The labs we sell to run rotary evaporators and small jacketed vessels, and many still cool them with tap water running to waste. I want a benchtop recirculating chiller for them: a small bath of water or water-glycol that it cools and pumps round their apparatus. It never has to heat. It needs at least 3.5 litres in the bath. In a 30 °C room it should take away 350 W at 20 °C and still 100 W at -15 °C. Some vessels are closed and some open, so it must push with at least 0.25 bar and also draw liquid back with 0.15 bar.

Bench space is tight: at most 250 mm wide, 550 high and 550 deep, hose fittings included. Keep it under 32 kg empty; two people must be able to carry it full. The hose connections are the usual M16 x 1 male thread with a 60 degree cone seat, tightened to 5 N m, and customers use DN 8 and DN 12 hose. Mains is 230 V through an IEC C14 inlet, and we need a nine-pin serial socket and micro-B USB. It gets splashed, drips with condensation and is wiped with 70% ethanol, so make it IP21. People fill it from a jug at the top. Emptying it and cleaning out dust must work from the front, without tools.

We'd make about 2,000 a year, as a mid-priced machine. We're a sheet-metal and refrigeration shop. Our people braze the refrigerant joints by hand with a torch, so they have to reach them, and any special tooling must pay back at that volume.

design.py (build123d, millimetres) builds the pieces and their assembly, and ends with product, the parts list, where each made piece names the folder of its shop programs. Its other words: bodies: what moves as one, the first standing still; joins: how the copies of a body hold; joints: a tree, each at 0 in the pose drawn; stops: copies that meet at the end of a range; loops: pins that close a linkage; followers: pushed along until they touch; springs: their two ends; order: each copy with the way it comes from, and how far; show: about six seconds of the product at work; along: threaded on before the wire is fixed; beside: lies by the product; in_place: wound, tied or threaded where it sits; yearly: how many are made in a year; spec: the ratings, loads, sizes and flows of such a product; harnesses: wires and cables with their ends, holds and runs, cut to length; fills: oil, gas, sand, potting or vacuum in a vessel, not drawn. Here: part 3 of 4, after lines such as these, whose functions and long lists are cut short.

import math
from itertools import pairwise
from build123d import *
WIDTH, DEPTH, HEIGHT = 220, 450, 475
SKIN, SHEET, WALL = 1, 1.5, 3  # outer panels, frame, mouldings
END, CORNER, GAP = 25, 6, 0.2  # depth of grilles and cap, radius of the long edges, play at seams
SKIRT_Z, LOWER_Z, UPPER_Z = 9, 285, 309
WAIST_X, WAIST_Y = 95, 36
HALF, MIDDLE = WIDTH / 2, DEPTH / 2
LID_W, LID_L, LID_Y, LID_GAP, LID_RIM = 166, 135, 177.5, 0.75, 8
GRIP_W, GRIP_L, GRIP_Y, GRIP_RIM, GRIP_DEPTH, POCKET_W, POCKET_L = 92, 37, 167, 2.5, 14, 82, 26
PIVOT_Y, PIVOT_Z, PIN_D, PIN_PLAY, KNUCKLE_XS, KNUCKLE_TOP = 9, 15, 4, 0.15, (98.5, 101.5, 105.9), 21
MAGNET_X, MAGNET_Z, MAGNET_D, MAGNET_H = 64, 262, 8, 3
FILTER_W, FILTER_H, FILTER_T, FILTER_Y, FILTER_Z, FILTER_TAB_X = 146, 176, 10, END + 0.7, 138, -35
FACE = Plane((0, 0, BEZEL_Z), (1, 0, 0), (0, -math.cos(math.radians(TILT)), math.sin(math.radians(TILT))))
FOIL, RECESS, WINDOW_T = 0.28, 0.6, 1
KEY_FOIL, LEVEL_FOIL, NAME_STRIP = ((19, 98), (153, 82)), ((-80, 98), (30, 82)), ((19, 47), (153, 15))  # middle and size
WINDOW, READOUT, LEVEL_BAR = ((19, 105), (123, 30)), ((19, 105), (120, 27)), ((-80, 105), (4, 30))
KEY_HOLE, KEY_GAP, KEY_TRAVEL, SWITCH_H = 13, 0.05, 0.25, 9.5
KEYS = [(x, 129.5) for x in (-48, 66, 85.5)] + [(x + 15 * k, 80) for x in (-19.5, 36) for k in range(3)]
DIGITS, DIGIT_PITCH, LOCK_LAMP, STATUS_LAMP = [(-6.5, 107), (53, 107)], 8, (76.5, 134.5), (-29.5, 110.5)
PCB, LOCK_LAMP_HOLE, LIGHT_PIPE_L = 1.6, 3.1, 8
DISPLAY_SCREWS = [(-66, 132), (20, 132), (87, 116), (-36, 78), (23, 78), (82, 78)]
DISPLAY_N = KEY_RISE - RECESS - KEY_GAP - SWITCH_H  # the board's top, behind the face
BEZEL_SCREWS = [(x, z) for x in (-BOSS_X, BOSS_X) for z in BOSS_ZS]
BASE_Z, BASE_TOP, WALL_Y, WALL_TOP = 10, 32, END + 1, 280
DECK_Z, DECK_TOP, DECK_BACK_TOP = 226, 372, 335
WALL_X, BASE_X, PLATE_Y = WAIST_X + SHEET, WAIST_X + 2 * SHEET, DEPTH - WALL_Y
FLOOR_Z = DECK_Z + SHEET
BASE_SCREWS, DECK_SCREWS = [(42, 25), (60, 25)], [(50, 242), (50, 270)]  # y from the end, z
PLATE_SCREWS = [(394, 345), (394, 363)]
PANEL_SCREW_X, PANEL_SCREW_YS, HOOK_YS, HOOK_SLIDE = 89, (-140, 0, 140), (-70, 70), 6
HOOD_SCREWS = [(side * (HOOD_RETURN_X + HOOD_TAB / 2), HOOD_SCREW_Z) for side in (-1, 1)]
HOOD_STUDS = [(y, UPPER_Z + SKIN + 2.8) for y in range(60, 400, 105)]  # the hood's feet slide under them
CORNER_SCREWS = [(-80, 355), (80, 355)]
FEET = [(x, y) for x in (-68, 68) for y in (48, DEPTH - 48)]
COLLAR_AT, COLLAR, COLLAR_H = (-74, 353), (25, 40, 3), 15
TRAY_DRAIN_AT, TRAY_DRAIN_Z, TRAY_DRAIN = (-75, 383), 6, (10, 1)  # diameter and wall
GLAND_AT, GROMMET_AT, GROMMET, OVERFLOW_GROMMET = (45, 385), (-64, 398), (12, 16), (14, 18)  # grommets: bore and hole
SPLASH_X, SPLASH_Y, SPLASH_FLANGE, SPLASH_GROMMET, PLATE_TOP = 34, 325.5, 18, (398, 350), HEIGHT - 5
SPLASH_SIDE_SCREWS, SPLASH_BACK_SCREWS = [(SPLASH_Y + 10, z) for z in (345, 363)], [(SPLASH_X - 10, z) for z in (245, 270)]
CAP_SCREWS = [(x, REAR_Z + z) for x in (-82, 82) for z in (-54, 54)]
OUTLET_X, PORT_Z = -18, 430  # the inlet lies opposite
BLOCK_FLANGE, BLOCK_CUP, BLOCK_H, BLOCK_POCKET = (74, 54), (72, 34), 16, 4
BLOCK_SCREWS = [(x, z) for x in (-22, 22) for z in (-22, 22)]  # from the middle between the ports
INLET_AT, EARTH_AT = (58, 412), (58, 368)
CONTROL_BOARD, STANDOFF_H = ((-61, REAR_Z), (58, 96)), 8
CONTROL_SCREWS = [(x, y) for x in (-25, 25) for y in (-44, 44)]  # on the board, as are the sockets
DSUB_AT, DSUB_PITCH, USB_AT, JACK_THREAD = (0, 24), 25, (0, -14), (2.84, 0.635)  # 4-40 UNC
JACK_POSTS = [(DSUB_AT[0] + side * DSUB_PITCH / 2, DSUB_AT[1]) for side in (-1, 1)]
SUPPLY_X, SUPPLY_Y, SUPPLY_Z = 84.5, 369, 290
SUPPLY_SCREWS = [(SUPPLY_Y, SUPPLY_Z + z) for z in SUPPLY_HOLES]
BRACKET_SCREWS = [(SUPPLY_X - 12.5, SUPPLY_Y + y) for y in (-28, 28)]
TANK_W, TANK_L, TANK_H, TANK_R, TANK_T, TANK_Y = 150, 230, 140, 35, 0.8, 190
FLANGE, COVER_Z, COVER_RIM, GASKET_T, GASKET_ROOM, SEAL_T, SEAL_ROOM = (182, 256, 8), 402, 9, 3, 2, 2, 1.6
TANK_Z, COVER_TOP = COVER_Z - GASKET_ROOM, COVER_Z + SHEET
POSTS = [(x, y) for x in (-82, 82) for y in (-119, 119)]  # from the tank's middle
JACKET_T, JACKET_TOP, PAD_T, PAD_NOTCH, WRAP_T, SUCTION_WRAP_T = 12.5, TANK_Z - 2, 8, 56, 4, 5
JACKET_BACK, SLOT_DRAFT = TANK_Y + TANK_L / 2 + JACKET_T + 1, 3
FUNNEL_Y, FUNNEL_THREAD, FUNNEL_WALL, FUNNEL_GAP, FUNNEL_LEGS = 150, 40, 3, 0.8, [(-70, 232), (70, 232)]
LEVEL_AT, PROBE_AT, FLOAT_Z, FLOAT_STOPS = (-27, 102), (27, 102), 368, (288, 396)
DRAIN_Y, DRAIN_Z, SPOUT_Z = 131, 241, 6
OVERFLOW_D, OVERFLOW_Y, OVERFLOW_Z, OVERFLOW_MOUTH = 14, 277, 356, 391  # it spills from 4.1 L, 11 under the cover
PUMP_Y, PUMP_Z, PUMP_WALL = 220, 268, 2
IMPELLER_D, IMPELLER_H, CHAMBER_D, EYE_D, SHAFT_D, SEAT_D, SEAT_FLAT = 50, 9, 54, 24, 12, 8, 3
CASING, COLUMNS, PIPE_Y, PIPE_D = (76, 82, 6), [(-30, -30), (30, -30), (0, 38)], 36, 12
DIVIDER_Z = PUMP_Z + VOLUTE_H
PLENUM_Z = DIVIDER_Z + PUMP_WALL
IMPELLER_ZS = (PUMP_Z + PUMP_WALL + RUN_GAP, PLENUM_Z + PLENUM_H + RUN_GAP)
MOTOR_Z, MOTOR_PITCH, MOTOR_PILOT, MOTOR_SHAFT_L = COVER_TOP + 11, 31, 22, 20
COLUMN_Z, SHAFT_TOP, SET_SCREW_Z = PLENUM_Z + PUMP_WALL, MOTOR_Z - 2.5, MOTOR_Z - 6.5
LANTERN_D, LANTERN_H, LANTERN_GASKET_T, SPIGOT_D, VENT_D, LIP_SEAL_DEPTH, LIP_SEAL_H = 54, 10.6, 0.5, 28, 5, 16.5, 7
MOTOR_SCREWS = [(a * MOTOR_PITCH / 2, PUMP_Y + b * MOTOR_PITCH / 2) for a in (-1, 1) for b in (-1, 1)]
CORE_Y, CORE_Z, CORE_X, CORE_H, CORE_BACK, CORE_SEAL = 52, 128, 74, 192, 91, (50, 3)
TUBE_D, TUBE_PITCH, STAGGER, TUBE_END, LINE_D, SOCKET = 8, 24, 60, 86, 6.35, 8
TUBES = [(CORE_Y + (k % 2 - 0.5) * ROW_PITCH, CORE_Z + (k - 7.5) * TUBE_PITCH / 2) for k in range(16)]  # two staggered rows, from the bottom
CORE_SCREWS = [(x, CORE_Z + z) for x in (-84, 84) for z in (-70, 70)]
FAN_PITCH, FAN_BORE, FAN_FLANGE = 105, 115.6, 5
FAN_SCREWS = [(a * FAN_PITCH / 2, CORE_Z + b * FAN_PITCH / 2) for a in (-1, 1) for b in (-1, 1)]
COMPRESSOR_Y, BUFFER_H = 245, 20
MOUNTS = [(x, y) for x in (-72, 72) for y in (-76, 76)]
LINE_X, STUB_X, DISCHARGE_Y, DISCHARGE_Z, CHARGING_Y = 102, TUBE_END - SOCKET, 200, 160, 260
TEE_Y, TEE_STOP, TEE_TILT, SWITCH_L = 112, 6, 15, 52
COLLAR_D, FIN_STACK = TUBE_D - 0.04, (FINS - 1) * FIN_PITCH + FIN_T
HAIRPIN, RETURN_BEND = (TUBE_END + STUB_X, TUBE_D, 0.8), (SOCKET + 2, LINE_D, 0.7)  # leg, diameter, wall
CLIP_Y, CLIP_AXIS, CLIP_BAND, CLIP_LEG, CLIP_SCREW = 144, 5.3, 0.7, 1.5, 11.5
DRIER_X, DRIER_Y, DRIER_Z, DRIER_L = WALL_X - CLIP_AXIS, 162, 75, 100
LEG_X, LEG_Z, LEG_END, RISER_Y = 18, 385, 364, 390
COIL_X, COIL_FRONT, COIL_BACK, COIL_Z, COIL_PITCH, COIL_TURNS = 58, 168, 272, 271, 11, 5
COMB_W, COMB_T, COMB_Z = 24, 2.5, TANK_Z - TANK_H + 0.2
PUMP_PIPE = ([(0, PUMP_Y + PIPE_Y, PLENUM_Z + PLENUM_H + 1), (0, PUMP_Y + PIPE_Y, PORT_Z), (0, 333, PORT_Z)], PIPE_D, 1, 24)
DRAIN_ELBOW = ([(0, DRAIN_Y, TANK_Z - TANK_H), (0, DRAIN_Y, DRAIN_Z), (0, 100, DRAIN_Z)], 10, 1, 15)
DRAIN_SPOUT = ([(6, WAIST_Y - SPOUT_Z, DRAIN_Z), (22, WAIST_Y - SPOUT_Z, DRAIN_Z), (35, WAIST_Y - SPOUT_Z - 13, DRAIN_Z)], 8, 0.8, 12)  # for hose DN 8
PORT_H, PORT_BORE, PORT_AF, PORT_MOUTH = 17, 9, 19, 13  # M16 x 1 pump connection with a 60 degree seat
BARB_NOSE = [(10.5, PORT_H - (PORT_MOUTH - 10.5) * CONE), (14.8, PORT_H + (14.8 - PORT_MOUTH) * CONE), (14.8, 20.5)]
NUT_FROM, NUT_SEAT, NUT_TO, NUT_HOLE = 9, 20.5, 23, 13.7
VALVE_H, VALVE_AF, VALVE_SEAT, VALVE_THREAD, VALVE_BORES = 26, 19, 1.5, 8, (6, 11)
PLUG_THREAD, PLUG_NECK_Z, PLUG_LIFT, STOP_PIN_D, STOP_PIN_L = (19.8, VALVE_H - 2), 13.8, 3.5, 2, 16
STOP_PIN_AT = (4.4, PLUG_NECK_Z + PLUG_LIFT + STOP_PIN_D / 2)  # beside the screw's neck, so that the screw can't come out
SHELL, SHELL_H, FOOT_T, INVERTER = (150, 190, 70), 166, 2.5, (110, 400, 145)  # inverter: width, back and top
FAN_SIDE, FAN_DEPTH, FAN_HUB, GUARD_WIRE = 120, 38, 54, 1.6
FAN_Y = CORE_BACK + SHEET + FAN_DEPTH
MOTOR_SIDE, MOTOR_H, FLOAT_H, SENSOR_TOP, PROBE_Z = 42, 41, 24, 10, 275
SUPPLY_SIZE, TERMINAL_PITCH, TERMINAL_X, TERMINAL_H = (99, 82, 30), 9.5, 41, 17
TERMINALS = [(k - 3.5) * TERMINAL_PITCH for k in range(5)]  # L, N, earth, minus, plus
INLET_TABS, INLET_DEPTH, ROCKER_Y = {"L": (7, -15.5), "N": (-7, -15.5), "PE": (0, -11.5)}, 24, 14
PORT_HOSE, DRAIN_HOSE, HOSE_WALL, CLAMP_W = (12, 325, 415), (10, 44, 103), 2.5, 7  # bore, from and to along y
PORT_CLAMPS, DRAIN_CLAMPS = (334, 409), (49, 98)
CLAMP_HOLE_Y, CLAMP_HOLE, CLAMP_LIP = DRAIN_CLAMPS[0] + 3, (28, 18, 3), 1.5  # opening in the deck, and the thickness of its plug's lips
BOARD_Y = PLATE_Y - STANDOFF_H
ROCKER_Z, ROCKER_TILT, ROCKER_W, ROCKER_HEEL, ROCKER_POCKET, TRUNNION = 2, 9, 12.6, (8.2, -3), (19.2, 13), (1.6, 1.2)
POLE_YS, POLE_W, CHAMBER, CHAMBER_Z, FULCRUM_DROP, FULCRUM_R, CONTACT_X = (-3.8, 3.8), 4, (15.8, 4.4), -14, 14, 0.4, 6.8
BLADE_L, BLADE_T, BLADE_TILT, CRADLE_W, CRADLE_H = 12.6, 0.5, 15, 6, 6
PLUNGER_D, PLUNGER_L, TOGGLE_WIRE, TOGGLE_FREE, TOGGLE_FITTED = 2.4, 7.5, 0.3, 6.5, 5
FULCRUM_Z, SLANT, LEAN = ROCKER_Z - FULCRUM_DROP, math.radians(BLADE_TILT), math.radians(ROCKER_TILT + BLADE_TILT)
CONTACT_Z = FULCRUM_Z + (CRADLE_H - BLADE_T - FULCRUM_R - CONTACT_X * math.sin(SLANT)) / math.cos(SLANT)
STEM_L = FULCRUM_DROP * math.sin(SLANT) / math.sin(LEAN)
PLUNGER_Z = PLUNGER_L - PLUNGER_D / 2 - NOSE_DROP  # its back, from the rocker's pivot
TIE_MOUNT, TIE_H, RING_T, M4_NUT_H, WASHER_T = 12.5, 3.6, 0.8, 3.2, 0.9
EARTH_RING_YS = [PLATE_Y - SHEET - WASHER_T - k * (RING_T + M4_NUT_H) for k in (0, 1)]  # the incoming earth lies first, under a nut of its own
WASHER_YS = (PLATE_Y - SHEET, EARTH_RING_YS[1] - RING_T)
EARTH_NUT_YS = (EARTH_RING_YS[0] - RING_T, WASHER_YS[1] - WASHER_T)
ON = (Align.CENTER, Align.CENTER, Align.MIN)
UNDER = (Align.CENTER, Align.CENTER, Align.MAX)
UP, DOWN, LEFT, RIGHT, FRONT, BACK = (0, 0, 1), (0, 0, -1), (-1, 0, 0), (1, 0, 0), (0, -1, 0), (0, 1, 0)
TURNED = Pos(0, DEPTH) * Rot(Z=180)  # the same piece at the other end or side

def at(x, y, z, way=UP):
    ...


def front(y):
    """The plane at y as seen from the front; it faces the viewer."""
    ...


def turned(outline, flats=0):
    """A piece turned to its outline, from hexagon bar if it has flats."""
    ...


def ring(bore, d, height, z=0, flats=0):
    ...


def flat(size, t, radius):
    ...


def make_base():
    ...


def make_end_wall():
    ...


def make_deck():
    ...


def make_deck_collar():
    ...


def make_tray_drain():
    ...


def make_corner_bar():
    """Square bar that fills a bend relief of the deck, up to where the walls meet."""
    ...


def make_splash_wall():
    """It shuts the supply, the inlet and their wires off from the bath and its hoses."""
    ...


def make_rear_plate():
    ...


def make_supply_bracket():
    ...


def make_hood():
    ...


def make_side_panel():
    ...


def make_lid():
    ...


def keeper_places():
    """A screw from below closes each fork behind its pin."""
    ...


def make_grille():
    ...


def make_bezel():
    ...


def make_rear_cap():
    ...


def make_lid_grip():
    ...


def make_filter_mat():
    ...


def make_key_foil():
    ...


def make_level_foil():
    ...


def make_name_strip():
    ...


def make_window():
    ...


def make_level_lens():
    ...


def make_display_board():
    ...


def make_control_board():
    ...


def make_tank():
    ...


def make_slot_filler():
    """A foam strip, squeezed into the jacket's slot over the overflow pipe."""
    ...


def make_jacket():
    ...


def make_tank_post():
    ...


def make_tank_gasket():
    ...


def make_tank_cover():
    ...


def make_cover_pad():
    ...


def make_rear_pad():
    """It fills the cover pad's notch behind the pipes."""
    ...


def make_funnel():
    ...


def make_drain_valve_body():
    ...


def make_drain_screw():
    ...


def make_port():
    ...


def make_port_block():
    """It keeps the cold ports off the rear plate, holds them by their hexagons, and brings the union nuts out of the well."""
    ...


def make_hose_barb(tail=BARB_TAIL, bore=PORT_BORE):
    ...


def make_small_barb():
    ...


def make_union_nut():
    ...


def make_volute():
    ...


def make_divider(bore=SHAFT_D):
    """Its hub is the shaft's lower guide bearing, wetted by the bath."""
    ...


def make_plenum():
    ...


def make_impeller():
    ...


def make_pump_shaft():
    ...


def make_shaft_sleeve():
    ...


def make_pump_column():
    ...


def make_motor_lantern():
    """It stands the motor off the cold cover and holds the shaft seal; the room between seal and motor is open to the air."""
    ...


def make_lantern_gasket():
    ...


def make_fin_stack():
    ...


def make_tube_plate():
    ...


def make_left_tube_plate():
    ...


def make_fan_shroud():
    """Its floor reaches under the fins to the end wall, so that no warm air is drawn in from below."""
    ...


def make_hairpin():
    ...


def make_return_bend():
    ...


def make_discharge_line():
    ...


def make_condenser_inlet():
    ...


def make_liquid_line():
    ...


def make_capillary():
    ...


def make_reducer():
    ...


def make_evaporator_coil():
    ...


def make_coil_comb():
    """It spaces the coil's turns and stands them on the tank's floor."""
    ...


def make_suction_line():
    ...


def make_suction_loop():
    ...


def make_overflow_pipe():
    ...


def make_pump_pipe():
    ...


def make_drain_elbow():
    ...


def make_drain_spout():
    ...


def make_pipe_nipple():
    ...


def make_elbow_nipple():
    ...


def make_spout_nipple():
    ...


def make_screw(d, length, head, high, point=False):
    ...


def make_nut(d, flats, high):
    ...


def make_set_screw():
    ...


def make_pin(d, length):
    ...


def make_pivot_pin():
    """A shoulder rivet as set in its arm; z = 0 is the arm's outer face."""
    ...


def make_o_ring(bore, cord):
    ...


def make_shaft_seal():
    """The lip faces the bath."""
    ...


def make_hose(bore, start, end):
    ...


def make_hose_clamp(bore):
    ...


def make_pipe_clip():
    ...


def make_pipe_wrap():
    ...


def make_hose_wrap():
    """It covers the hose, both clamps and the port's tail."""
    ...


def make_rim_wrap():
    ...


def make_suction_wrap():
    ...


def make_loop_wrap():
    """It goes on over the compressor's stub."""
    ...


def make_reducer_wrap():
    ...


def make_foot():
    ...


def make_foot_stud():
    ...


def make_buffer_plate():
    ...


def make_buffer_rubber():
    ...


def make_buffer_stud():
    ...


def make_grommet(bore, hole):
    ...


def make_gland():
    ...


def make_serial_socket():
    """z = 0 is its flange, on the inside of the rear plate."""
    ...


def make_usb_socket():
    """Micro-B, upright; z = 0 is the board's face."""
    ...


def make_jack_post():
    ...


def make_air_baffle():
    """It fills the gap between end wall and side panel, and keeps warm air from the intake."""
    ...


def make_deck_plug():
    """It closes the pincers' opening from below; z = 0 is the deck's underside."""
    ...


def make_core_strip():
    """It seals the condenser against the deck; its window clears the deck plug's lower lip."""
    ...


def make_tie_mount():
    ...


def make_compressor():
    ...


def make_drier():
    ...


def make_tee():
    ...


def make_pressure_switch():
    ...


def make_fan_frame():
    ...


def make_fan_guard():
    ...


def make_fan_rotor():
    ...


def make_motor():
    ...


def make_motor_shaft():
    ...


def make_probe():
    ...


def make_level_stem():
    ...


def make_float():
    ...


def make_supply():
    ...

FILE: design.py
def make_inlet():
    """IEC 60320 C14 with fuse drawer and switch, wired inside to three tabs."""
    with BuildPart() as inlet:
        add(flat((31, 51.5), 3, 2))
        with BuildSketch():
            RectangleRounded(27.1, 47.1, 2.3)
        extrude(amount=-INLET_DEPTH)
        with BuildSketch(Plane.XY.offset(3)):
            Polygon((-12.3, -21.8), (12.3, -21.8), (12.3, -10.2), (7.3, -5.2), (-7.3, -5.2), (-12.3, -10.2), align=None)
        extrude(amount=-16.5, mode=Mode.SUBTRACT)
        for name, (x, y) in INLET_TABS.items():
            with Locations((x, y, -14)):
                Box(2, 4, 16.5 if name == "PE" else 13.5, align=ON)  # earth makes first
            with Locations((x, y, -INLET_DEPTH)):
                Box(0.8, 4.8, 8, align=UNDER)
        with Locations((0, ROCKER_Y, ROCKER_Z + Vector(ROCKER_HEEL).rotate(Axis.Z, -ROCKER_TILT).Y)):  # the rocker's heels stop on this floor
            Box(*ROCKER_POCKET, 9, align=ON, mode=Mode.SUBTRACT)
        with Locations(*[at(0, ROCKER_Y + side * ROCKER_POCKET[1] / 2, ROCKER_Z, BACK) for side in (-1, 1)]):
            Cylinder(TRUNNION[0] / 2 - 0.03, 2 * TRUNNION[1])
        with Locations(*[(0, ROCKER_Y + y, CHAMBER_Z) for y in POLE_YS]):
            Box(*CHAMBER, -CHAMBER_Z, align=ON, mode=Mode.SUBTRACT)
        with BuildSketch(*[front(ROCKER_Y + y) for y in POLE_YS]):  # fixed contact, fulcrum and rest; the first two are silvered inserts
            for x, z in ((-CONTACT_X, CONTACT_Z), (0, FULCRUM_Z), (CONTACT_X, CONTACT_Z)):
                SlotCenterPoint((x, CHAMBER_Z), (x, z), 2 * FULCRUM_R)
        extrude(amount=POLE_W / 2, both=True)
        with BuildSketch(Plane.XY.offset(3)):  # fuse drawer
            Rectangle(24, 8)
            Rectangle(23, 7, mode=Mode.SUBTRACT)
        extrude(amount=-1.5, mode=Mode.SUBTRACT)
        with BuildSketch(Plane.XZ):  # snaps
            Polygon((13.25, -1.6), (13.25, -8.5), (14.75, -1.6), align=None)
            mirror(about=Plane.YZ)
        extrude(amount=4, both=True)
    return inlet.part


def make_rocker():
    with BuildPart() as rocker:
        with BuildSketch(Plane.XZ):
            Polygon((0, ROCKER_HEEL[1]), ROCKER_HEEL, (8.8, 3.2), (0, 1.8), align=None)
            mirror(about=Plane.YZ)
        extrude(amount=ROCKER_W / 2, both=True)
        with Locations(*[at(0, side * ROCKER_W / 2, 0, BACK) for side in (-1, 1)]):
            Cylinder(TRUNNION[0] / 2, 2 * TRUNNION[1], mode=Mode.SUBTRACT)
        with Locations(*[(0, y, -STEM_L) for y in POLE_YS]):  # each stem's knuckle runs in a blade's cradle and tips it
            Box(POLE_W, POLE_W, STEM_L + ROCKER_HEEL[1], align=ON)
            Cylinder(CRADLE_W / 2 - 0.1, POLE_W, rotation=(90, 0, 0))
        with Locations(*[(0, y, PLUNGER_Z + TOGGLE_FITTED) for y in POLE_YS]):
            Cylinder(PLUNGER_D / 2 + 0.05, FULCRUM_DROP, align=UNDER, mode=Mode.SUBTRACT)
    return rocker.part


def make_plunger():
    with BuildPart() as plunger:
        Cylinder(PLUNGER_D / 2, PLUNGER_L - PLUNGER_D / 2, align=UNDER)
        with Locations((0, 0, PLUNGER_D / 2 - PLUNGER_L)):
            Sphere(PLUNGER_D / 2)
    return plunger.part


def make_contact_blade():
    """A cradle with two wings; it rocks about the origin."""
    inside, outside, wing = CRADLE_W / 2, CRADLE_W / 2 + BLADE_T, CRADLE_H - BLADE_T
    with BuildPart() as blade:
        with BuildSketch(Plane.XZ):
            Polygon((0, FULCRUM_R), (outside, FULCRUM_R), (outside, wing), (BLADE_L / 2, wing), (BLADE_L / 2, CRADLE_H),
                    (inside, CRADLE_H), (inside, FULCRUM_R + BLADE_T), (0, FULCRUM_R + BLADE_T), align=None)
            mirror(about=Plane.YZ)
            with Locations((0, FULCRUM_R)):  # a coined saddle keeps it on the fulcrum
                Rectangle(1.8, 0.6)
            with Locations((0, -0.05)):
                Circle(FULCRUM_R + 0.05, mode=Mode.SUBTRACT)
        extrude(amount=POLE_W / 2, both=True)
    return blade.part


def make_key_switch():
    with BuildPart() as body:
        Box(6, 6, 3.5, align=ON)
        with GridLocations(0, 4.5, 1, 2):
            Box(9, 0.7, 0.3, align=ON)
        with Locations((0, 0, 3.5)):
            Cylinder(1.85, 2.6, mode=Mode.SUBTRACT)
    return body.part


def make_key_button():
    return turned([(0, 2.7), (3.5, 2.7), (3.5, SWITCH_H), (0, SWITCH_H)])


def make_segments():
    strokes = [((0.7 * k, 5 * k), 3.6, 0) for k in (-1, 0, 1)] + [((x + 0.35 * k, 2.5 * k), 4, 82) for x in (-2.4, 2.4) for k in (-1, 1)]
    with BuildPart() as segments:
        with Locations((0, 0, 5)):
            Box(4 * DIGIT_PITCH - 1, 13, 1, align=ON)
        with BuildSketch(Plane.XY.offset(6)):
            for middle, length, angle in strokes:
                with GridLocations(DIGIT_PITCH, 0, 4, 1), Locations(middle):
                    Rectangle(length, 0.9, rotation=angle)
        extrude(amount=1)
    return segments.part


def make_readout():
    with BuildPart() as readout:
        Box(4 * DIGIT_PITCH + 1, 15, 7, align=ON)
        add(make_segments(), mode=Mode.SUBTRACT)
    return readout.part


SIDES = ((1, RIGHT), (-1, LEFT))
ENDS = (Pos(), TURNED)
BOARD_TOP, FOIL_SEAT = FACE.offset(DISPLAY_N).location, FACE.offset(-RECESS).location
CONTROL = front(BOARD_Y).location * Pos(*CONTROL_BOARD[0])
VALVE = front(WAIST_Y).location * Pos(0, DRAIN_Z) * Rot(Z=-90)
FAN = front(FAN_Y).location * Pos(0, CORE_Z)
SUPPLY = Plane((SUPPLY_X, SUPPLY_Y, SUPPLY_Z), UP, LEFT).location
INLET = Plane((INLET_AT[0], PLATE_Y, INLET_AT[1]), LEFT, BACK).location
ROCKER = INLET * Pos(0, ROCKER_Y, ROCKER_Z) * Rot(Y=-ROCKER_TILT)
PLUNGERS = [ROCKER * Pos(0, y, PLUNGER_Z) for y in POLE_YS]
BLADES = [INLET * Pos(0, ROCKER_Y + y, FULCRUM_Z) * Rot(Y=BLADE_TILT) for y in POLE_YS]
PORT_FACE = Plane((0, PLATE_Y, PORT_Z), RIGHT, BACK).location
PORTS = [PORT_FACE * Pos(x, 0, BLOCK_H) for x in (OUTLET_X, -OUTLET_X)]
PIPE_END, ELBOW_END, SPOUT_END = (at(*end, Vector(end) - Vector(before)) for (*_, before, end), *_ in (PUMP_PIPE, DRAIN_ELBOW, DRAIN_SPOUT))
SERIAL = CONTROL * Pos(*DSUB_AT, SHEET - STANDOFF_H) * Rot(Y=180)
TEE = Pos(LINE_X, TEE_Y, TUBES[-1][1]) * Rot(Y=-90 - TEE_TILT)
BENDS = [Pos(0, CORE_Y, z + TUBE_PITCH / 4) * Rot(X=STAGGER if y > CORE_Y else -STAGGER) for y, z in TUBES[:-1]]
TIES = [Plane(place, along, way).location for place, along, way in (
    ((SPLASH_X + SHEET, GLAND_AT[1], 300), UP, RIGHT),
    *[((x, DEPTH - WAIST_Y - SHEET, z), along, FRONT) for x, z, along in ((GROMMET_AT[0], 300, UP), (-8, 326, RIGHT))],
    ((-45, 305, DECK_Z), BACK, DOWN), ((-40, 170, DECK_Z), BACK, DOWN),
    *[((x, y, COVER_TOP + PAD_T), BACK, UP) for x, y in ((-56, 75), (-56, 312), (-39, 312))])]
BUFFERS = [Pos(x, COMPRESSOR_Y + y, BASE_Z + SHEET) for x, y in MOUNTS]
FRAME_SCREWS = ([at(s * BASE_X, y, z, way) for y, z in BASE_SCREWS + [(DEPTH - y, z) for y, z in BASE_SCREWS] for s, way in SIDES]
                + [at(s * WALL_X, y, z, way) for y, z in DECK_SCREWS + [(DEPTH - y, z) for y, z in DECK_SCREWS] + PLATE_SCREWS for s, way in SIDES])
SPLASH_SCREWS = [at(WAIST_X, y, z, RIGHT) for y, z in SPLASH_SIDE_SCREWS] + [at(x, DEPTH - WAIST_Y, z, BACK) for x, z in SPLASH_BACK_SCREWS]

if __name__ == "__main__":
    tapping, small_tapping = make_screw(4.2, 9.5, 8, 3.5, True), make_screw(2.9, 8, 5.5, 2.4, True)
    m4, m3, m6_nut, m4_nut = make_screw(4, 10, 8, 3.1), make_screw(3, 6, 5.6, 2.4), make_nut(6, 10, 5.2), make_nut(4, 7, M4_NUT_H)
    end_wall, side_panel, grille = make_end_wall(), make_side_panel(), make_grille()
    hairpin, return_bend, post, column = make_hairpin(), make_return_bend(), make_tank_post(), make_pump_column()
    impeller, pump_pipe, port, barb, union_nut = make_impeller(), make_pump_pipe(), make_port(), make_hose_barb(), make_union_nut()
    assembly = Compound(children=[
        Pos() * make_base(),  # Base-1
        *[end * end_wall for end in ENDS],  # End wall
        Pos() * make_deck(),  # Deck-1
        Pos(*COLLAR_AT, FLOOR_Z) * make_deck_collar(),  # Deck collar-1
        Pos(*TRAY_DRAIN_AT, TRAY_DRAIN_Z) * make_tray_drain(),  # Tray drain-1
        *[Pos(s * (WAIST_X - SHEET), y, DECK_Z) * make_corner_bar() for s in (-1, 1) for y in (WAIST_Y + SHEET, DEPTH - WAIST_Y - SHEET)],  # Corner bar
        Pos(0, CLAMP_HOLE_Y, DECK_Z) * make_deck_plug(),  # Deck plug-1
        *[at(x, WAIST_Y, z, FRONT) * tapping for x, z in CORNER_SCREWS],  # Corner screw
        Pos() * make_splash_wall(),  # Splash wall-1
        *[place * tapping for place in SPLASH_SCREWS],  # Splash wall screw
        Pos() * make_rear_plate(),  # Rear plate-1
        Pos() * make_supply_bracket(),  # Supply bracket-1
        Pos() * make_hood(),  # Hood-1
        *[end * side_panel for end in ENDS],  # Side panel
        *[end * Pos(s * (WALL_X + HALF - SKIN) / 2, WALL_Y + 6.5, BASE_Z + 2) * make_air_baffle() for end in ENDS for s in (-1, 1)],  # Air baffle
        *[end * grille for end in ENDS],  # Grille
        Pos() * make_bezel(),  # Bezel-1
        TURNED * make_rear_cap(),  # Rear cap-1
        Pos(0, LID_Y, HEIGHT) * make_lid(),  # Lid-1
        Pos(0, GRIP_Y, HEIGHT) * make_lid_grip(),  # Lid grip-1
        front(FILTER_Y).location * Pos(0, FILTER_Z) * make_filter_mat(),  # Filter mat-1
        *[end * at(s * BASE_X, PIVOT_Y, PIVOT_Z, way) * make_pivot_pin() for end in ENDS for s, way in SIDES],  # Pivot pin
        *[end * place * make_screw(2.9, 13, 5.5, 2.4, True) for end in ENDS for place in keeper_places()],  # Keeper screw
        *[end * at(x, WALL_Y, MAGNET_Z, FRONT) * make_pin(MAGNET_D, MAGNET_H) for end in ENDS for x in (-MAGNET_X, MAGNET_X)],  # Magnet
        *[Pos(*p, BASE_Z) * make_foot() for p in FEET],  # Foot
        *[Pos(*p, BASE_Z) * make_foot_stud() for p in FEET],  # Foot stud
        *[Pos(*p, BASE_Z + SHEET) * m6_nut for p in FEET],  # Foot nut
        *[place * tapping for place in FRAME_SCREWS],  # Frame screw
        *[end * at(PANEL_SCREW_X, MIDDLE + y, SKIRT_Z, DOWN) * tapping for end in ENDS for y in PANEL_SCREW_YS],  # Panel screw
        *[at(x, DEPTH - END, z, BACK) * small_tapping for x, z in HOOD_SCREWS],  # Hood screw
        *[at(s * WAIST_X, y, z, way) * make_pin(4, 10) for s, way in SIDES for y, z in HOOD_STUDS],  # Hood stud
        *[at(x, PLATE_Y + 2.5, z, BACK) * tapping for x, z in CAP_SCREWS],  # Cap screw
        *[at(x, WAIST_Y + SHEET, z, BACK) * make_screw(4.2, 16, 8, 3.5, True) for x, z in BEZEL_SCREWS],  # Bezel screw
        FOIL_SEAT * make_key_foil(),  # Key foil-1
        FOIL_SEAT * make_level_foil(),  # Level foil-1
        FOIL_SEAT * Pos(*NAME_STRIP[0]) * make_name_strip(),  # Name strip-1
        FOIL_SEAT * Pos(*WINDOW[0], FOIL - WINDOW_T) * make_window(),  # Window-1
        FOIL_SEAT * Pos(*LEVEL_BAR[0], FOIL) * make_level_lens(),  # Level lens-1
        FOIL_SEAT * Pos(*LOCK_LAMP, FOIL - LIGHT_PIPE_L) * make_pin(3, LIGHT_PIPE_L),  # Light pipe-1
        BOARD_TOP * Pos(0, 0, -PCB) * make_display_board(),  # Display board-1
        *[BOARD_TOP * Pos(*p) * make_key_switch() for p in KEYS],  # Key switch
        *[BOARD_TOP * Pos(*p) * make_key_button() for p in KEYS],  # Key button
        *[BOARD_TOP * Pos(*p) * make_readout() for p in DIGITS],  # Readout
        *[BOARD_TOP * Pos(*p) * make_segments() for p in DIGITS],  # Readout segments
        *[BOARD_TOP * at(*p, -PCB, DOWN) * small_tapping for p in DISPLAY_SCREWS],  # Display screw
        CONTROL * make_control_board(),  # Control board-1
        SERIAL * make_serial_socket(),  # Serial socket-1
        CONTROL * Pos(*USB_AT) * Rot(Y=180) * make_usb_socket(),  # USB socket-1
        *[SERIAL * Pos(x, 0, SHEET) * make_jack_post() for x, _ in JACK_POSTS],  # Jack post
        *[CONTROL * Pos(*p, -STANDOFF_H) * ring(3, 4.2, STANDOFF_H) for p in CONTROL_SCREWS],  # Standoff
        *[CONTROL * Pos(*p, PCB) * m3 for p in CONTROL_SCREWS],  # Board screw
        SUPPLY * make_supply(),  # Power supply-1
        *[at(SUPPLY_X + SHEET, y, z, RIGHT) * make_screw(3, 5, 5.6, 2.4) for y, z in SUPPLY_SCREWS],  # Supply screw
        *[at(*p, DECK_Z, DOWN) * tapping for p in BRACKET_SCREWS],  # Bracket screw
        INLET * make_inlet(),  # Mains inlet-1
        ROCKER * make_rocker(),  # Mains rocker-1
        *[place * ring(PLUNGER_D - 2 * TOGGLE_WIRE, PLUNGER_D, TOGGLE_FITTED) for place in PLUNGERS],  # Toggle spring
        *[place * make_plunger() for place in PLUNGERS],  # Rocker plunger
        *[place * make_contact_blade() for place in BLADES],  # Contact blade
        at(EARTH_AT[0], PLATE_Y, EARTH_AT[1], FRONT) * make_pin(4, 15),  # Earth stud-1
        *[at(EARTH_AT[0], y, EARTH_AT[1], FRONT) * ring(4.3, 8, WASHER_T) for y in WASHER_YS],  # Lock washer
        *[at(EARTH_AT[0], y, EARTH_AT[1], FRONT) * m4_nut for y in EARTH_NUT_YS],  # Earth nut
        *[place * make_grommet(*GROMMET) for place in (Pos(*GROMMET_AT, FLOOR_Z), at(SPLASH_X, *SPLASH_GROMMET, LEFT))],  # Grommet
        Pos(*GLAND_AT, FLOOR_Z) * make_gland(),  # Cable gland-1
        at(*GLAND_AT, DECK_Z, DOWN) * make_nut(12, 18, 5),  # Gland nut-1
        *[place * make_tie_mount() for place in TIES],  # Tie mount
        Pos(0, TANK_Y, TANK_Z) * make_tank(),  # Tank-1
        Pos(0, TANK_Y) * make_jacket(),  # Jacket-1
        Pos() * make_overflow_pipe(),  # Overflow pipe-1
        at(0, PLATE_Y, OVERFLOW_Z, BACK) * make_grommet(*OVERFLOW_GROMMET),  # Overflow grommet-1
        at(0, JACKET_BACK, OVERFLOW_Z, BACK) * ring(OVERFLOW_D, OVERFLOW_D + 2 * WRAP_T, RISER_Y - 12 - JACKET_BACK),  # Overflow wrap-1
        Pos(0, TANK_Y, 0) * make_slot_filler(),  # Slot filler-1
        *[Pos(x, TANK_Y + y, FLOOR_Z) * post for x, y in POSTS],  # Tank post
        *[at(x, TANK_Y + y, z, way) * m4 for z, way in ((COVER_TOP, UP), (DECK_Z, DOWN)) for x, y in POSTS],  # Post screw
        Pos(0, TANK_Y, TANK_Z - (GASKET_T - GASKET_ROOM) / 2) * make_tank_gasket(),  # Tank gasket-1
        Pos(0, 0, COVER_TOP) * make_tank_cover(),  # Tank cover-1
        Pos(0, 0, COVER_TOP) * make_cover_pad(),  # Cover pad-1
        Pos(0, 0, COVER_TOP) * make_rear_pad(),  # Rear pad-1
        Pos(0, TANK_Y, COVER_TOP) * make_rim_wrap(),  # Rim wrap-1
        Pos(0, FUNNEL_Y, COVER_TOP) * make_funnel(),  # Funnel-1
        Pos(0, FUNNEL_Y, COVER_TOP - (SEAL_T - SEAL_ROOM) / 2) * ring(FUNNEL_THREAD, 49, SEAL_T),  # Funnel seal-1
        at(0, FUNNEL_Y, COVER_Z, DOWN) * make_nut(FUNNEL_THREAD, 50, 6),  # Funnel nut-1
        Pos(*PROBE_AT, COVER_Z) * make_probe(),  # Temperature probe-1
        Pos(*LEVEL_AT, COVER_Z) * make_level_stem(),  # Level sensor-1
        Pos(*LEVEL_AT, FLOAT_Z) * make_float(),  # Float-1
        *[Pos(*p, COVER_Z - (SEAL_T + SEAL_ROOM) / 2) * ring(10, 14, SEAL_T) for p in (PROBE_AT, LEVEL_AT)],  # Sensor seal
        *[Pos(*p, COVER_TOP) * make_nut(10, 14, 3) for p in (PROBE_AT, LEVEL_AT)],  # Sensor nut
        Pos(0, PUMP_Y, MOTOR_Z) * make_motor(),  # Pump motor-1
        Pos(0, PUMP_Y, MOTOR_Z) * make_motor_shaft(),  # Motor shaft-1
        Pos(0, PUMP_Y, MOTOR_Z) * make_motor_lantern(),  # Motor lantern-1
        Pos(0, PUMP_Y, MOTOR_Z - LIP_SEAL_DEPTH) * make_shaft_seal(),  # Shaft seal-1
        Pos(0, PUMP_Y, COVER_TOP) * make_lantern_gasket(),  # Lantern gasket-1
        *[at(*p, COVER_Z, DOWN) * make_screw(3, 16, 5.6, 2.4) for p in MOTOR_SCREWS],  # Motor screw

        Pos(0, PUMP_Y, IMPELLER_ZS[0]) * make_pump_shaft(),  # Pump shaft-1
        at(SHAFT_D / 2, PUMP_Y, SET_SCREW_Z, RIGHT) * make_set_screw(),  # Set screw-1
        *[Pos(0, PUMP_Y, z) * impeller for z in IMPELLER_ZS],  # Impeller
        Pos(0, PUMP_Y, IMPELLER_ZS[0] + IMPELLER_H) * make_shaft_sleeve(),  # Shaft sleeve-1
        at(0, PUMP_Y, IMPELLER_ZS[0], DOWN) * m6_nut,  # Impeller nut-1
        Pos(0, PUMP_Y, DIVIDER_Z) * make_volute(),  # Volute-1
        Pos(0, PUMP_Y, DIVIDER_Z) * make_divider(),  # Divider-1
        Pos(0, PUMP_Y, PLENUM_Z) * make_plenum(),  # Plenum-1
        *[Pos(x, PUMP_Y + y, COLUMN_Z) * column for x, y in COLUMNS],  # Pump column
        *[Pos(x, PUMP_Y + y, COVER_TOP) * m4 for x, y in COLUMNS],  # Column screw
        *[at(x, PUMP_Y + y, DIVIDER_Z - PUMP_WALL, DOWN) * make_screw(4, 12, 8, 3.1) for x, y in COLUMNS],  # Casing screw
        *[Pos(x, 0) * pump_pipe for x in (OUTLET_X, -OUTLET_X)],  # Pump pipe
        *[Pos(x, 0) * PIPE_END * make_pipe_nipple() for x in (OUTLET_X, -OUTLET_X)],  # Pipe nipple
        *[at(x, PORT_HOSE[1], PORT_Z, BACK) * make_hose(*PORT_HOSE) for x in (OUTLET_X, -OUTLET_X)],  # Port hose
        *[Pos(x, 0, PORT_Z) * make_hose_wrap() for x in (OUTLET_X, -OUTLET_X)],  # Hose wrap
        *[front(y).location * Pos(x, PORT_Z) * make_hose_clamp(PORT_HOSE[0]) for y in PORT_CLAMPS for x in (OUTLET_X, -OUTLET_X)],  # Port clamp
        *[place * port for place in PORTS],  # Port
        PORT_FACE * make_port_block(),  # Port block-1
        *[PORT_FACE * Pos(*p, WALL) * tapping for p in BLOCK_SCREWS],  # Block screw
        *[place * at(0, 0, -WALL, DOWN) * make_nut(16, PORT_AF, 4) for place in PORTS],  # Port nut
        *[place * barb for place in PORTS],  # Hose barb
        *[place * union_nut for place in PORTS],  # Union nut
        *[Pos(-HALF - 15, y, -BARB_NOSE[0][1]) * make_small_barb() for y in (380, 400)],  # Small barb
        Pos() * make_drain_elbow(),  # Drain elbow-1
        ELBOW_END * make_elbow_nipple(),  # Elbow nipple-1
        at(0, DRAIN_HOSE[1], DRAIN_Z, BACK) * make_hose(*DRAIN_HOSE),  # Drain hose-1
        *[front(y).location * Pos(0, DRAIN_Z) * Rot(Z=180) * make_hose_clamp(DRAIN_HOSE[0]) for y in DRAIN_CLAMPS],  # Drain clamp
        VALVE * make_drain_valve_body(),  # Drain valve body-1
        VALVE * at(0, 0, -SHEET, DOWN) * make_nut(14, 17, 2.5),  # Valve nut-1
        VALVE * at(STOP_PIN_AT[0], -STOP_PIN_L / 2, STOP_PIN_AT[1], BACK) * ring(1.2, STOP_PIN_D, STOP_PIN_L),  # Stop pin-1
        Pos() * make_drain_spout(),  # Drain spout-1
        SPOUT_END * make_spout_nipple(),  # Spout nipple-1
        VALVE * make_drain_screw(),  # Drain screw-1
        VALVE * Pos(0, 0, 2.3) * make_o_ring(5, 2),  # Seat O-ring-1
        VALVE * Pos(0, 0, 11.5) * make_o_ring(8.5, 1.5),  # Stem O-ring-1
        Pos() * make_compressor(),  # Compressor-1
        *[place * make_buffer_plate() for place in BUFFERS],  # Buffer plate
        *[place * make_buffer_rubber() for place in BUFFERS],  # Buffer rubber
        *[place * make_buffer_stud() for place in BUFFERS],  # Buffer stud
        *[place * at(0, 0, -SHEET, DOWN) * ring(6.4, 10, 1) for place in BUFFERS],  # Buffer washer
        *[place * at(0, 0, -SHEET - 1, DOWN) * make_screw(6, 8, 10.5, 3.3) for place in BUFFERS],  # Buffer screw
        *[place * Pos(0, 0, BUFFER_H + FOOT_T) * (m6_nut + ring(6, 9, 1.8, 5.2)) for place in BUFFERS],  # Compressor nut
        Plane((-FIN_STACK / 2, CORE_Y, CORE_Z), BACK, RIGHT).location * make_fin_stack(),  # Fin stack-1
        Pos() * make_tube_plate(),  # Tube plate-1
        Pos() * make_left_tube_plate(),  # Left tube plate-1
        *[place * Pos(-STUB_X, 0) * hairpin for place in BENDS[::2]],  # Hairpin
        *[place * Pos(STUB_X + RETURN_BEND[0], 0) * Rot(Z=180) * return_bend for place in BENDS[1::2]],  # Return bend
        Pos(0, WALL_Y + SHEET + CORE_SEAL[0] / 2, CORE_Z + CORE_H / 2) * make_core_strip(),  # Core strip-1
        Pos() * make_fan_shroud(),  # Fan shroud-1
        *[at(x, y, z, way) * tapping for y, way in ((CORE_BACK + SHEET, BACK), (WALL_Y, FRONT)) for x, z in CORE_SCREWS],  # Condenser screw
        FAN * make_fan_frame(),  # Fan frame-1
        FAN * make_fan_rotor(),  # Fan rotor-1
        FAN * make_fan_guard(),  # Fan guard-1
        *[at(x, FAN_Y + GUARD_WIRE, z, BACK) * make_screw(5.5, 9.5, 10.4, 4.6, True) for x, z in FAN_SCREWS],  # Guard screw
        *[at(x, CORE_BACK, z, BACK) * make_pin(4, 12) for x, z in FAN_SCREWS],  # Fan stud
        *[at(x, CORE_BACK + SHEET + FAN_FLANGE, z, BACK) * (m4_nut + ring(4, 6.4, 1.8, M4_NUT_H)) for x, z in FAN_SCREWS],  # Fan nut
        Pos() * make_discharge_line(),  # Discharge line-1
        TEE * make_tee(),  # Tee-1
        TEE * make_pressure_switch(),  # Pressure switch-1
        Pos() * make_condenser_inlet(),  # Condenser inlet-1
        Pos() * make_liquid_line(),  # Liquid line-1
        Pos(DRIER_X, CLIP_Y, DRIER_Z) * make_pipe_clip(),  # Pipe clip-1
        at(DRIER_X, CLIP_Y, DRIER_Z, BACK) * ring(LINE_D, 2 * (CLIP_AXIS - CLIP_BAND), 12, -6),  # Clip lining-1
        at(WALL_X - CLIP_LEG, CLIP_Y, DRIER_Z - CLIP_SCREW, LEFT) * tapping,  # Clip screw-1
        at(DRIER_X, DRIER_Y, DRIER_Z, BACK) * make_drier(),  # Drier-1
        Pos() * make_capillary(),  # Capillary-1
        at(LEG_X, LEG_END - SOCKET, LEG_Z, BACK) * make_reducer(),  # Reducer-1
        Pos() * make_evaporator_coil(),  # Evaporator coil-1
        Plane((-COMB_T / 2, COIL_FRONT, COMB_Z), BACK, RIGHT).location * make_coil_comb(),  # Coil comb-1
        Pos() * make_suction_line(),  # Suction line-1
        Pos() * make_suction_loop(),  # Suction loop-1
        Pos() * make_suction_wrap(),  # Suction wrap-1
        Pos() * make_loop_wrap(),  # Loop wrap-1
        at(-LEG_X, JACKET_BACK, LEG_Z, BACK) * ring(TUBE_D, TUBE_D + 2 * WRAP_T, LEG_END - SOCKET - JACKET_BACK),  # Leg wrap-1
        at(LEG_X, LEG_END - SOCKET, LEG_Z, BACK) * make_reducer_wrap(),  # Reducer wrap-1
        *[Pos(x, 0) * make_pipe_wrap() for x in (OUTLET_X, -OUTLET_X)],  # Pipe wrap
    ])


def copies(name, last, first=1):
    return [f"{name}-{k}" for k in range(first, last + 1)]


def made(material, finish, *names, **more):
    return {name: {"folder": name.lower().replace(" ", "_"), "material": material, "finish": finish, **more} for name in names}


def bought(what, *names, **more):
    return {name: {"bought": what, **more} for name in names}


def unit(what, material, finish, grams, **more):
    return {"bought": what, "material": material, "finish": finish, "grams": grams, **more}


def thread(male, d, pitch, start, end, x=0, y=0):
    return {"male": male, "d": d, "pitch": pitch, "from": [x, y, start], "to": [x, y, end]}


def put(names, way, travel=40):
    return {"put": [names] if isinstance(names, str) else names, "from": list(way), "travel": travel}


def point(place, *local):
    return [round(v, 2) for v in (place * Pos(*local)).position]


def joint(name, kind, on, place, axis, span=None, **more):
    return {"name": name, "type": kind, "on": on, "moves": name, "at": list(place), "axis": list(axis), **({"range": span} if span else {}), **more}


def act(name, joint, span, grip, place, by, curve):
    return {"act": name, "joint": joint, "from": span[0], "to": span[1], "grip": grip, "at": list(place), "hold": "Base-1", "by": by, "curve": curve, "source": "worked"}


def tie(k, clear):
    """A cable tie on a mount, round a bundle whose middle is that far above the bridge."""
    place = TIES[k - 1]
    return {"tie": f"Tie mount-{k}", "at": point(place, 0, 0, TIE_H + clear), "along": list(Plane(place).x_dir)}


def wire_end(on, by, place, out, **more):
    return {"on": on, "by": by, "at": list(place), "out": list(out), **more}


def terminals(on, by, pins, out, **more):
    return wire_end(on, by, [sum(c) / len(pins) for c in zip(*pins.values())], out, pins=pins, **more)


def socket(ref, board="Control board-1"):
    return {"board": board, "ref": ref}


def cores(a, b, size, nets, amps):
    """Wires from pin 1 on between two ends; nets: their names and colours."""
    return [[net, f"{a}.{k}", f"{b}.{k}", f"{size} {colour}", amps] for k, (net, colour) in enumerate(map(str.split, nets.split(", ")), 1)]


SUPPLY_FITTED, REAR_FITTED = "Bracket screw-2", "Frame screw-20"


def later(end_or_hold):
    return {**end_or_hold, "after": REAR_FITTED}


def harness(name, ends, holds, runs, wires, after=REAR_FITTED):
    return {"name": name, "after": after, "ends": ends, "holds": holds, "runs": runs, "wires": wires}


TABS = {name: point(INLET, *p, -INLET_DEPTH - 2) for name, p in INLET_TABS.items()}
SCREWS = {name: point(SUPPLY, TERMINAL_X, y, TERMINAL_H) for name, y in zip(("L", "N", "PE", "minus", "plus"), TERMINALS)}
MAINS_WIRE = {"L": "0.75 mm2 brown", "N": "0.75 mm2 blue", "PE": "0.75 mm2 green-yellow"}
HARNESSES = [
    harness("Earth", {"inlet": wire_end("Mains inlet-1", "spade 4.8", TABS["PE"], FRONT), "stud": wire_end("Earth stud-1", "ring M4", (EARTH_AT[0], EARTH_RING_YS[0], EARTH_AT[1]), RIGHT, row=FRONT)},
            {}, [["inlet", 95, [80, 375, 395], [85, 400, 372], "stud"]], [["PE", "inlet.1", "stud.1", MAINS_WIRE["PE"]]]),
    harness("Mains", {"inlet": later(terminals("Mains inlet-1", "spade 4.8", {net: TABS[net] for net in ("L", "N")}, FRONT)),
                      "supply": terminals("Power supply-1", "fork", {net: SCREWS[net] for net in MAINS_WIRE}, UP, row=LEFT),
                      "stud": later(wire_end("Earth stud-1", "ring M4", (EARTH_AT[0], EARTH_RING_YS[1], EARTH_AT[1]), DOWN, row=FRONT)),
                      "inverter": wire_end("Compressor-1", "lead", (*GLAND_AT, INVERTER[2]), UP)},
            {"fork": {"at": [*GLAND_AT, 330], "along": UP}, "wall": {**tie(1, 2.6), "after": "@partition"}, "gland": {"by": "Cable gland-1", "at": [*GLAND_AT, FLOOR_Z + 18], "along": UP}},
            [["inlet", 85, "fork"], ["supply", 65, "fork"], ["stud", 48, [55, 408, 343], "fork"], ["fork", 32, "wall", 60, "gland", 110, "inverter"]],
            [*[[net, f"inlet.{net}", f"supply.{net}", MAINS_WIRE[net], 1.5] for net in ("L", "N")], ["PE", "stud.1", "supply.PE", MAINS_WIRE["PE"]],
             *[[net, pin, f"inverter.{k}", MAINS_WIRE[net], amps] for k, (net, pin, amps) in enumerate((("L", "supply.L", 1.2), ("N", "supply.N", 1.2), ("PE", "stud.1", 0)), 1)]],
            after=SUPPLY_FITTED),
    harness("Low voltage", {"supply": terminals("Power supply-1", "fork", {"1": SCREWS["plus"], "2": SCREWS["minus"]}, UP, row=LEFT), "board": later(socket("J1"))},
            {"wall": later(tie(3, 2.2))}, [{"via": ["supply", 110, [SPLASH_X, *SPLASH_GROMMET], "wall", 70, "board"], "cover": "sleeve"}],
            cores("supply", "board", "AWG20", "VIN red, GND black", 2), after=SUPPLY_FITTED),
    harness("Machine room", {"fan plug": socket("J9"), "speed plug": socket("J10"), "switch plug": socket("J11"),
                             "fan": wire_end("Fan frame-1", "lead", (-40, FAN_Y - 2.5, CORE_Z + FAN_SIDE / 2), UP),
                             "inverter": wire_end("Compressor-1", "lead", (-INVERTER[0] / 2, INVERTER[1] - 5, INVERTER[2] - 15), LEFT),
                             "switch": wire_end("Pressure switch-1", "lead", point(TEE, 0, 0, SWITCH_L), Plane(TEE).z_dir)},
            {"wall": tie(2, 2), "under": {"at": [*GROMMET_AT, DECK_Z - 14], "along": UP}, "back": tie(4, 1.6), "front": tie(5, 1.6)},
            [["fan plug", 70, "wall"], ["speed plug", 70, "wall"], ["switch plug", 90, "wall"], ["wall", 95, [*GROMMET_AT, DECK_Z], "under", 105, [-48, 360, 214], "back", 140, "front", 70, "fan"],
             ["under", 105, "inverter"], ["front", 130, "switch"]],
            cores("fan plug", "fan", "AWG24", "+24V red, FAN black", 0.3) + cores("speed plug", "inverter", "AWG24", "CONTACT white, INVERTER yellow", 0.01)
            + cores("switch plug", "switch", "AWG24", "+5V red, CONTACT white", 0.01)),
    harness("Bath", {"display plug": socket("J6"), "level plug": socket("J7"), "probe plug": socket("J5"), "display": socket("J1", "Display board-1"),
                     "level": wire_end("Level sensor-1", "lead", (*LEVEL_AT, COVER_Z + SENSOR_TOP), UP), "probe": wire_end("Temperature probe-1", "lead", (*PROBE_AT, COVER_Z + SENSOR_TOP), UP)},
            {"front": tie(6, 1.6), "pad": {"by": "tape", "on": "Cover pad-1", "at": [-56, 175, COVER_TOP + PAD_T + 2.3], "along": BACK}, "back": tie(7, 2.3)},
            [["display", 45, "front", 110, "pad"], {"via": ["pad", 142, "back"], "cover": "ties"}, ["level", 100, "pad"], ["probe", 145, [-27, 116, 424], "pad"],
             *[["back", 110, f"{name} plug"] for name in ("display", "level", "probe")]],
            cores("display plug", "display", "AWG26", "+5V red, GND black, SCK yellow, MOSI green, MISO blue, CS_DIGITS white, CS_KEYS grey", 0.15)
            + cores("level plug", "level", "AWG26", "+5V red, WIPER white, GND black", 0.01)
            + cores("probe plug", "probe", "AWG26", "DRIVE red, SENSE+ red, SENSE- white, REF white", 0.01)),
    harness("Pump", {"plug": socket("J8"), "motor": wire_end("Pump motor-1", "lead", (-MOTOR_SIDE / 2, PUMP_Y, COVER_TOP + 32), LEFT)},
            {"back": tie(8, 1.9)}, [["motor", 115, "back", 100, "plug"]], cores("plug", "motor", "AWG22", "+24V red, GND black, PUMP blue, PULSES yellow", 1.6)),
]

STAINLESS, BRUSHED, BLUE = "stainless steel 304", "brushed stainless steel", "#6787c0 plastic"
A2 = {"material": "stainless steel A2", "finish": "stainless steel"}
COMPRESSOR = "hermetic compressor R134a, variable speed, 230 V 250 W, with inverter and overload protector"
FAN_UNIT, FOOT_UNIT = "axial fan 120 x 120 x 38, 24 V, 185 m3/h", "rubber foot with stud 25 x 10, M6 x 18, 28 kg"
BUFFER_UNIT, KEY_UNIT = "anti-vibration mount 20 x 20, M6 male and female, 180 N", "tactile switch 6 x 6 x 9.5, surface mount, 1.6 N"
MOTOR_UNIT, LEVEL_UNIT = "brushless DC motor 42 mm with driver, 24 V 30 W, 3200 rpm", "float level sensor with reed chain, M10 x 1, stainless"
INLET_UNIT = f"IEC appliance inlet with switch and fuse, C14, 10 A, pre-wired, snap-in, 1.5 mm; toggle springs {TOGGLE_WIRE} x {PLUNGER_D}, 1.1 N/mm, free length {TOGGLE_FREE}"
READOUT_UNIT = "LED display, 4 digits of 7 segments, 10 mm, red"
CLIP_UNIT = "rubber-lined pipe clip for 1/4 inch tube, band 12 wide"
OUT, IN = list(FACE.z_dir), list(-FACE.z_dir)
DRAIN_OPEN = 360 * PLUG_LIFT
KEY_NAMES = ["power", "menu", "lock", "colder", "warmer", "temperature", "slower", "faster", "pump"]

product = {
    "name": "Benchtop recirculating chiller, 4 L",
    "yearly": 2000,
    "pieces": {
        **made("galvanised steel DX51D", "zinc steel", "Base", "End wall", "Supply bracket", "Tube plate", "Left tube plate", "Fan shroud"),
        **made(STAINLESS, BRUSHED, "Deck", "Rear plate", "Hood", "Side panel", "Lid", "Tank cover", "Splash wall"),
        **made(STAINLESS, "stainless steel", "Tank", "Evaporator coil", "Pump shaft", "Pump column", "Hose barb", "Reducer"),
        **made(STAINLESS, "stainless steel", "Deck collar", "Tray drain", "Corner bar", "Overflow pipe", "Coil comb", "Shaft sleeve", "Small barb"),
        **made(STAINLESS, "stainless steel", "Pump pipe", "Drain elbow", "Drain spout", "Pipe nipple", "Elbow nipple", "Spout nipple"),
        **made(STAINLESS, "stainless steel", "Port", threads=[thread(True, 16, 1, 7, PORT_H), thread(True, 16, 1, -1.5, -9)]),
        **made(STAINLESS, "stainless steel", "Union nut", threads=[thread(False, 16, 1, NUT_FROM, NUT_SEAT - 2)]),
        **made(STAINLESS, "stainless steel", "Drain valve body", threads=[thread(False, 14, 1, VALVE_H, VALVE_H - VALVE_THREAD), thread(True, 14, 1, -1.5, -7)]),
        **made(STAINLESS, "stainless steel", "Drain screw", threads=[thread(True, 14, 1, *PLUG_THREAD)]),
        **made("PC-ABS V0", BLUE, "Bezel", "Grille"),
        **made("PC-ABS V0", "#6b6c6c plastic", "Rear cap"),
        **made("ABS", "black plastic", "Lid grip"),
        **made("PP", "black plastic", "Funnel", threads=[thread(True, FUNNEL_THREAD, 1.5, -9, -SHEET)]),
        **made("PEEK", "beige plastic", "Volute", "Divider", "Plenum", "Impeller"),
        **made("PBT-GF30", "black plastic", "Port block"),
        **made("acetal (POM)", "white plastic", "Tank post", "Motor lantern"),
        **made("rubber EPDM", "black rubber", "Lantern gasket"),
        **made("PET", BLUE, "Key foil", flexible=True),
        **made("PET", BLUE, "Level foil"),
        **made("PET", "white plastic", "Name strip"),
        **made("PC", "smoked dark grey clear", "Window"),
        **made("PC", "#8fe04a clear", "Level lens"),
        **made("foam", "dark grey foam", "Jacket", "Cover pad", "Rear pad", "Filter mat"),  # rigid polyurethane, closed-cell sheet and open-cell mat
        **made("foam", "black foam", "Tank gasket"),  # closed-cell EPDM, self-adhesive
        **made("aluminium 1050-H14", "aluminium", "Fin stack"),
        **made("copper", "copper", "Hairpin", "Return bend", "Discharge line", "Condenser inlet", "Liquid line", "Suction line", "Suction loop"),
        **made("copper", "copper", "Capillary", flexible=True),
        **made("FR4", "black", "Display board"),
        **made("FR4", "green", "Control board"),
        **bought("TAPPING 4.2x9.5", "Frame screw", "Panel screw", "Cap screw", "Bracket screw", "Condenser screw", "Block screw", "Clip screw", "Corner screw", "Splash wall screw"),
        **bought("TAPPING 4.2x16", "Bezel screw"), **bought("TAPPING 2.9x8", "Display screw", "Hood screw"), **bought("TAPPING 5.5x9.5", "Guard screw"),
        **bought("TAPPING 2.9x13", "Keeper screw"), **bought("STUD M4x12", "Fan stud"), **bought("ISO10511 M4", "Fan nut"), **bought("ISO7045 M3x16", "Motor screw", **A2),
        **bought("ISO7045 M4x10", "Post screw", "Column screw", **A2), **bought("ISO7045 M4x12", "Casing screw", **A2),
        # set screw, impeller nut and the screws of motor, columns and casing go in with threadlocker
        **bought("ISO7045 M3x6", "Board screw", **A2), **bought("ISO7045 M3x5", "Supply screw"), **bought("ISO7380 M6x8", "Buffer screw"),
        **bought("ISO4032 M6", "Foot nut"), **bought("ISO7040 M6", "Compressor nut"), **bought("ISO4032 M6", "Impeller nut", **A2), **bought("ISO4032 M4", "Earth nut"),
        **bought("ISO4026 M4x4", "Set screw", **A2), **bought("STUD M4x15", "Earth stud"), **bought("STUD M4x10", "Hood stud", **A2), **bought("STANDOFF M3x8", "Standoff"), **bought("MAGNET 8x3", "Magnet"),
        **bought("ORING 5x2", "Seat O-ring", material="rubber EPDM"), **bought("ORING 8.5x1.5", "Stem O-ring", material="rubber EPDM"),
        "Pivot pin": unit("shoulder rivet, pin 4 x 6.5, shank 3, steel", "zinc steel", "zinc steel", 0.9, set=True),
        "Stop pin": unit("slotted spring pin ISO 8752 2 x 16, stainless", "stainless steel", "stainless steel", 0.25),
        "Shaft seal": unit("rotary shaft seal 12 x 22 x 7, type A(S), nbr", "rubber NBR", "black rubber", 4.1),
        "USB socket": unit("micro-B USB socket, upright, for boards, 6 high", "steel", "nickel", 0.5),
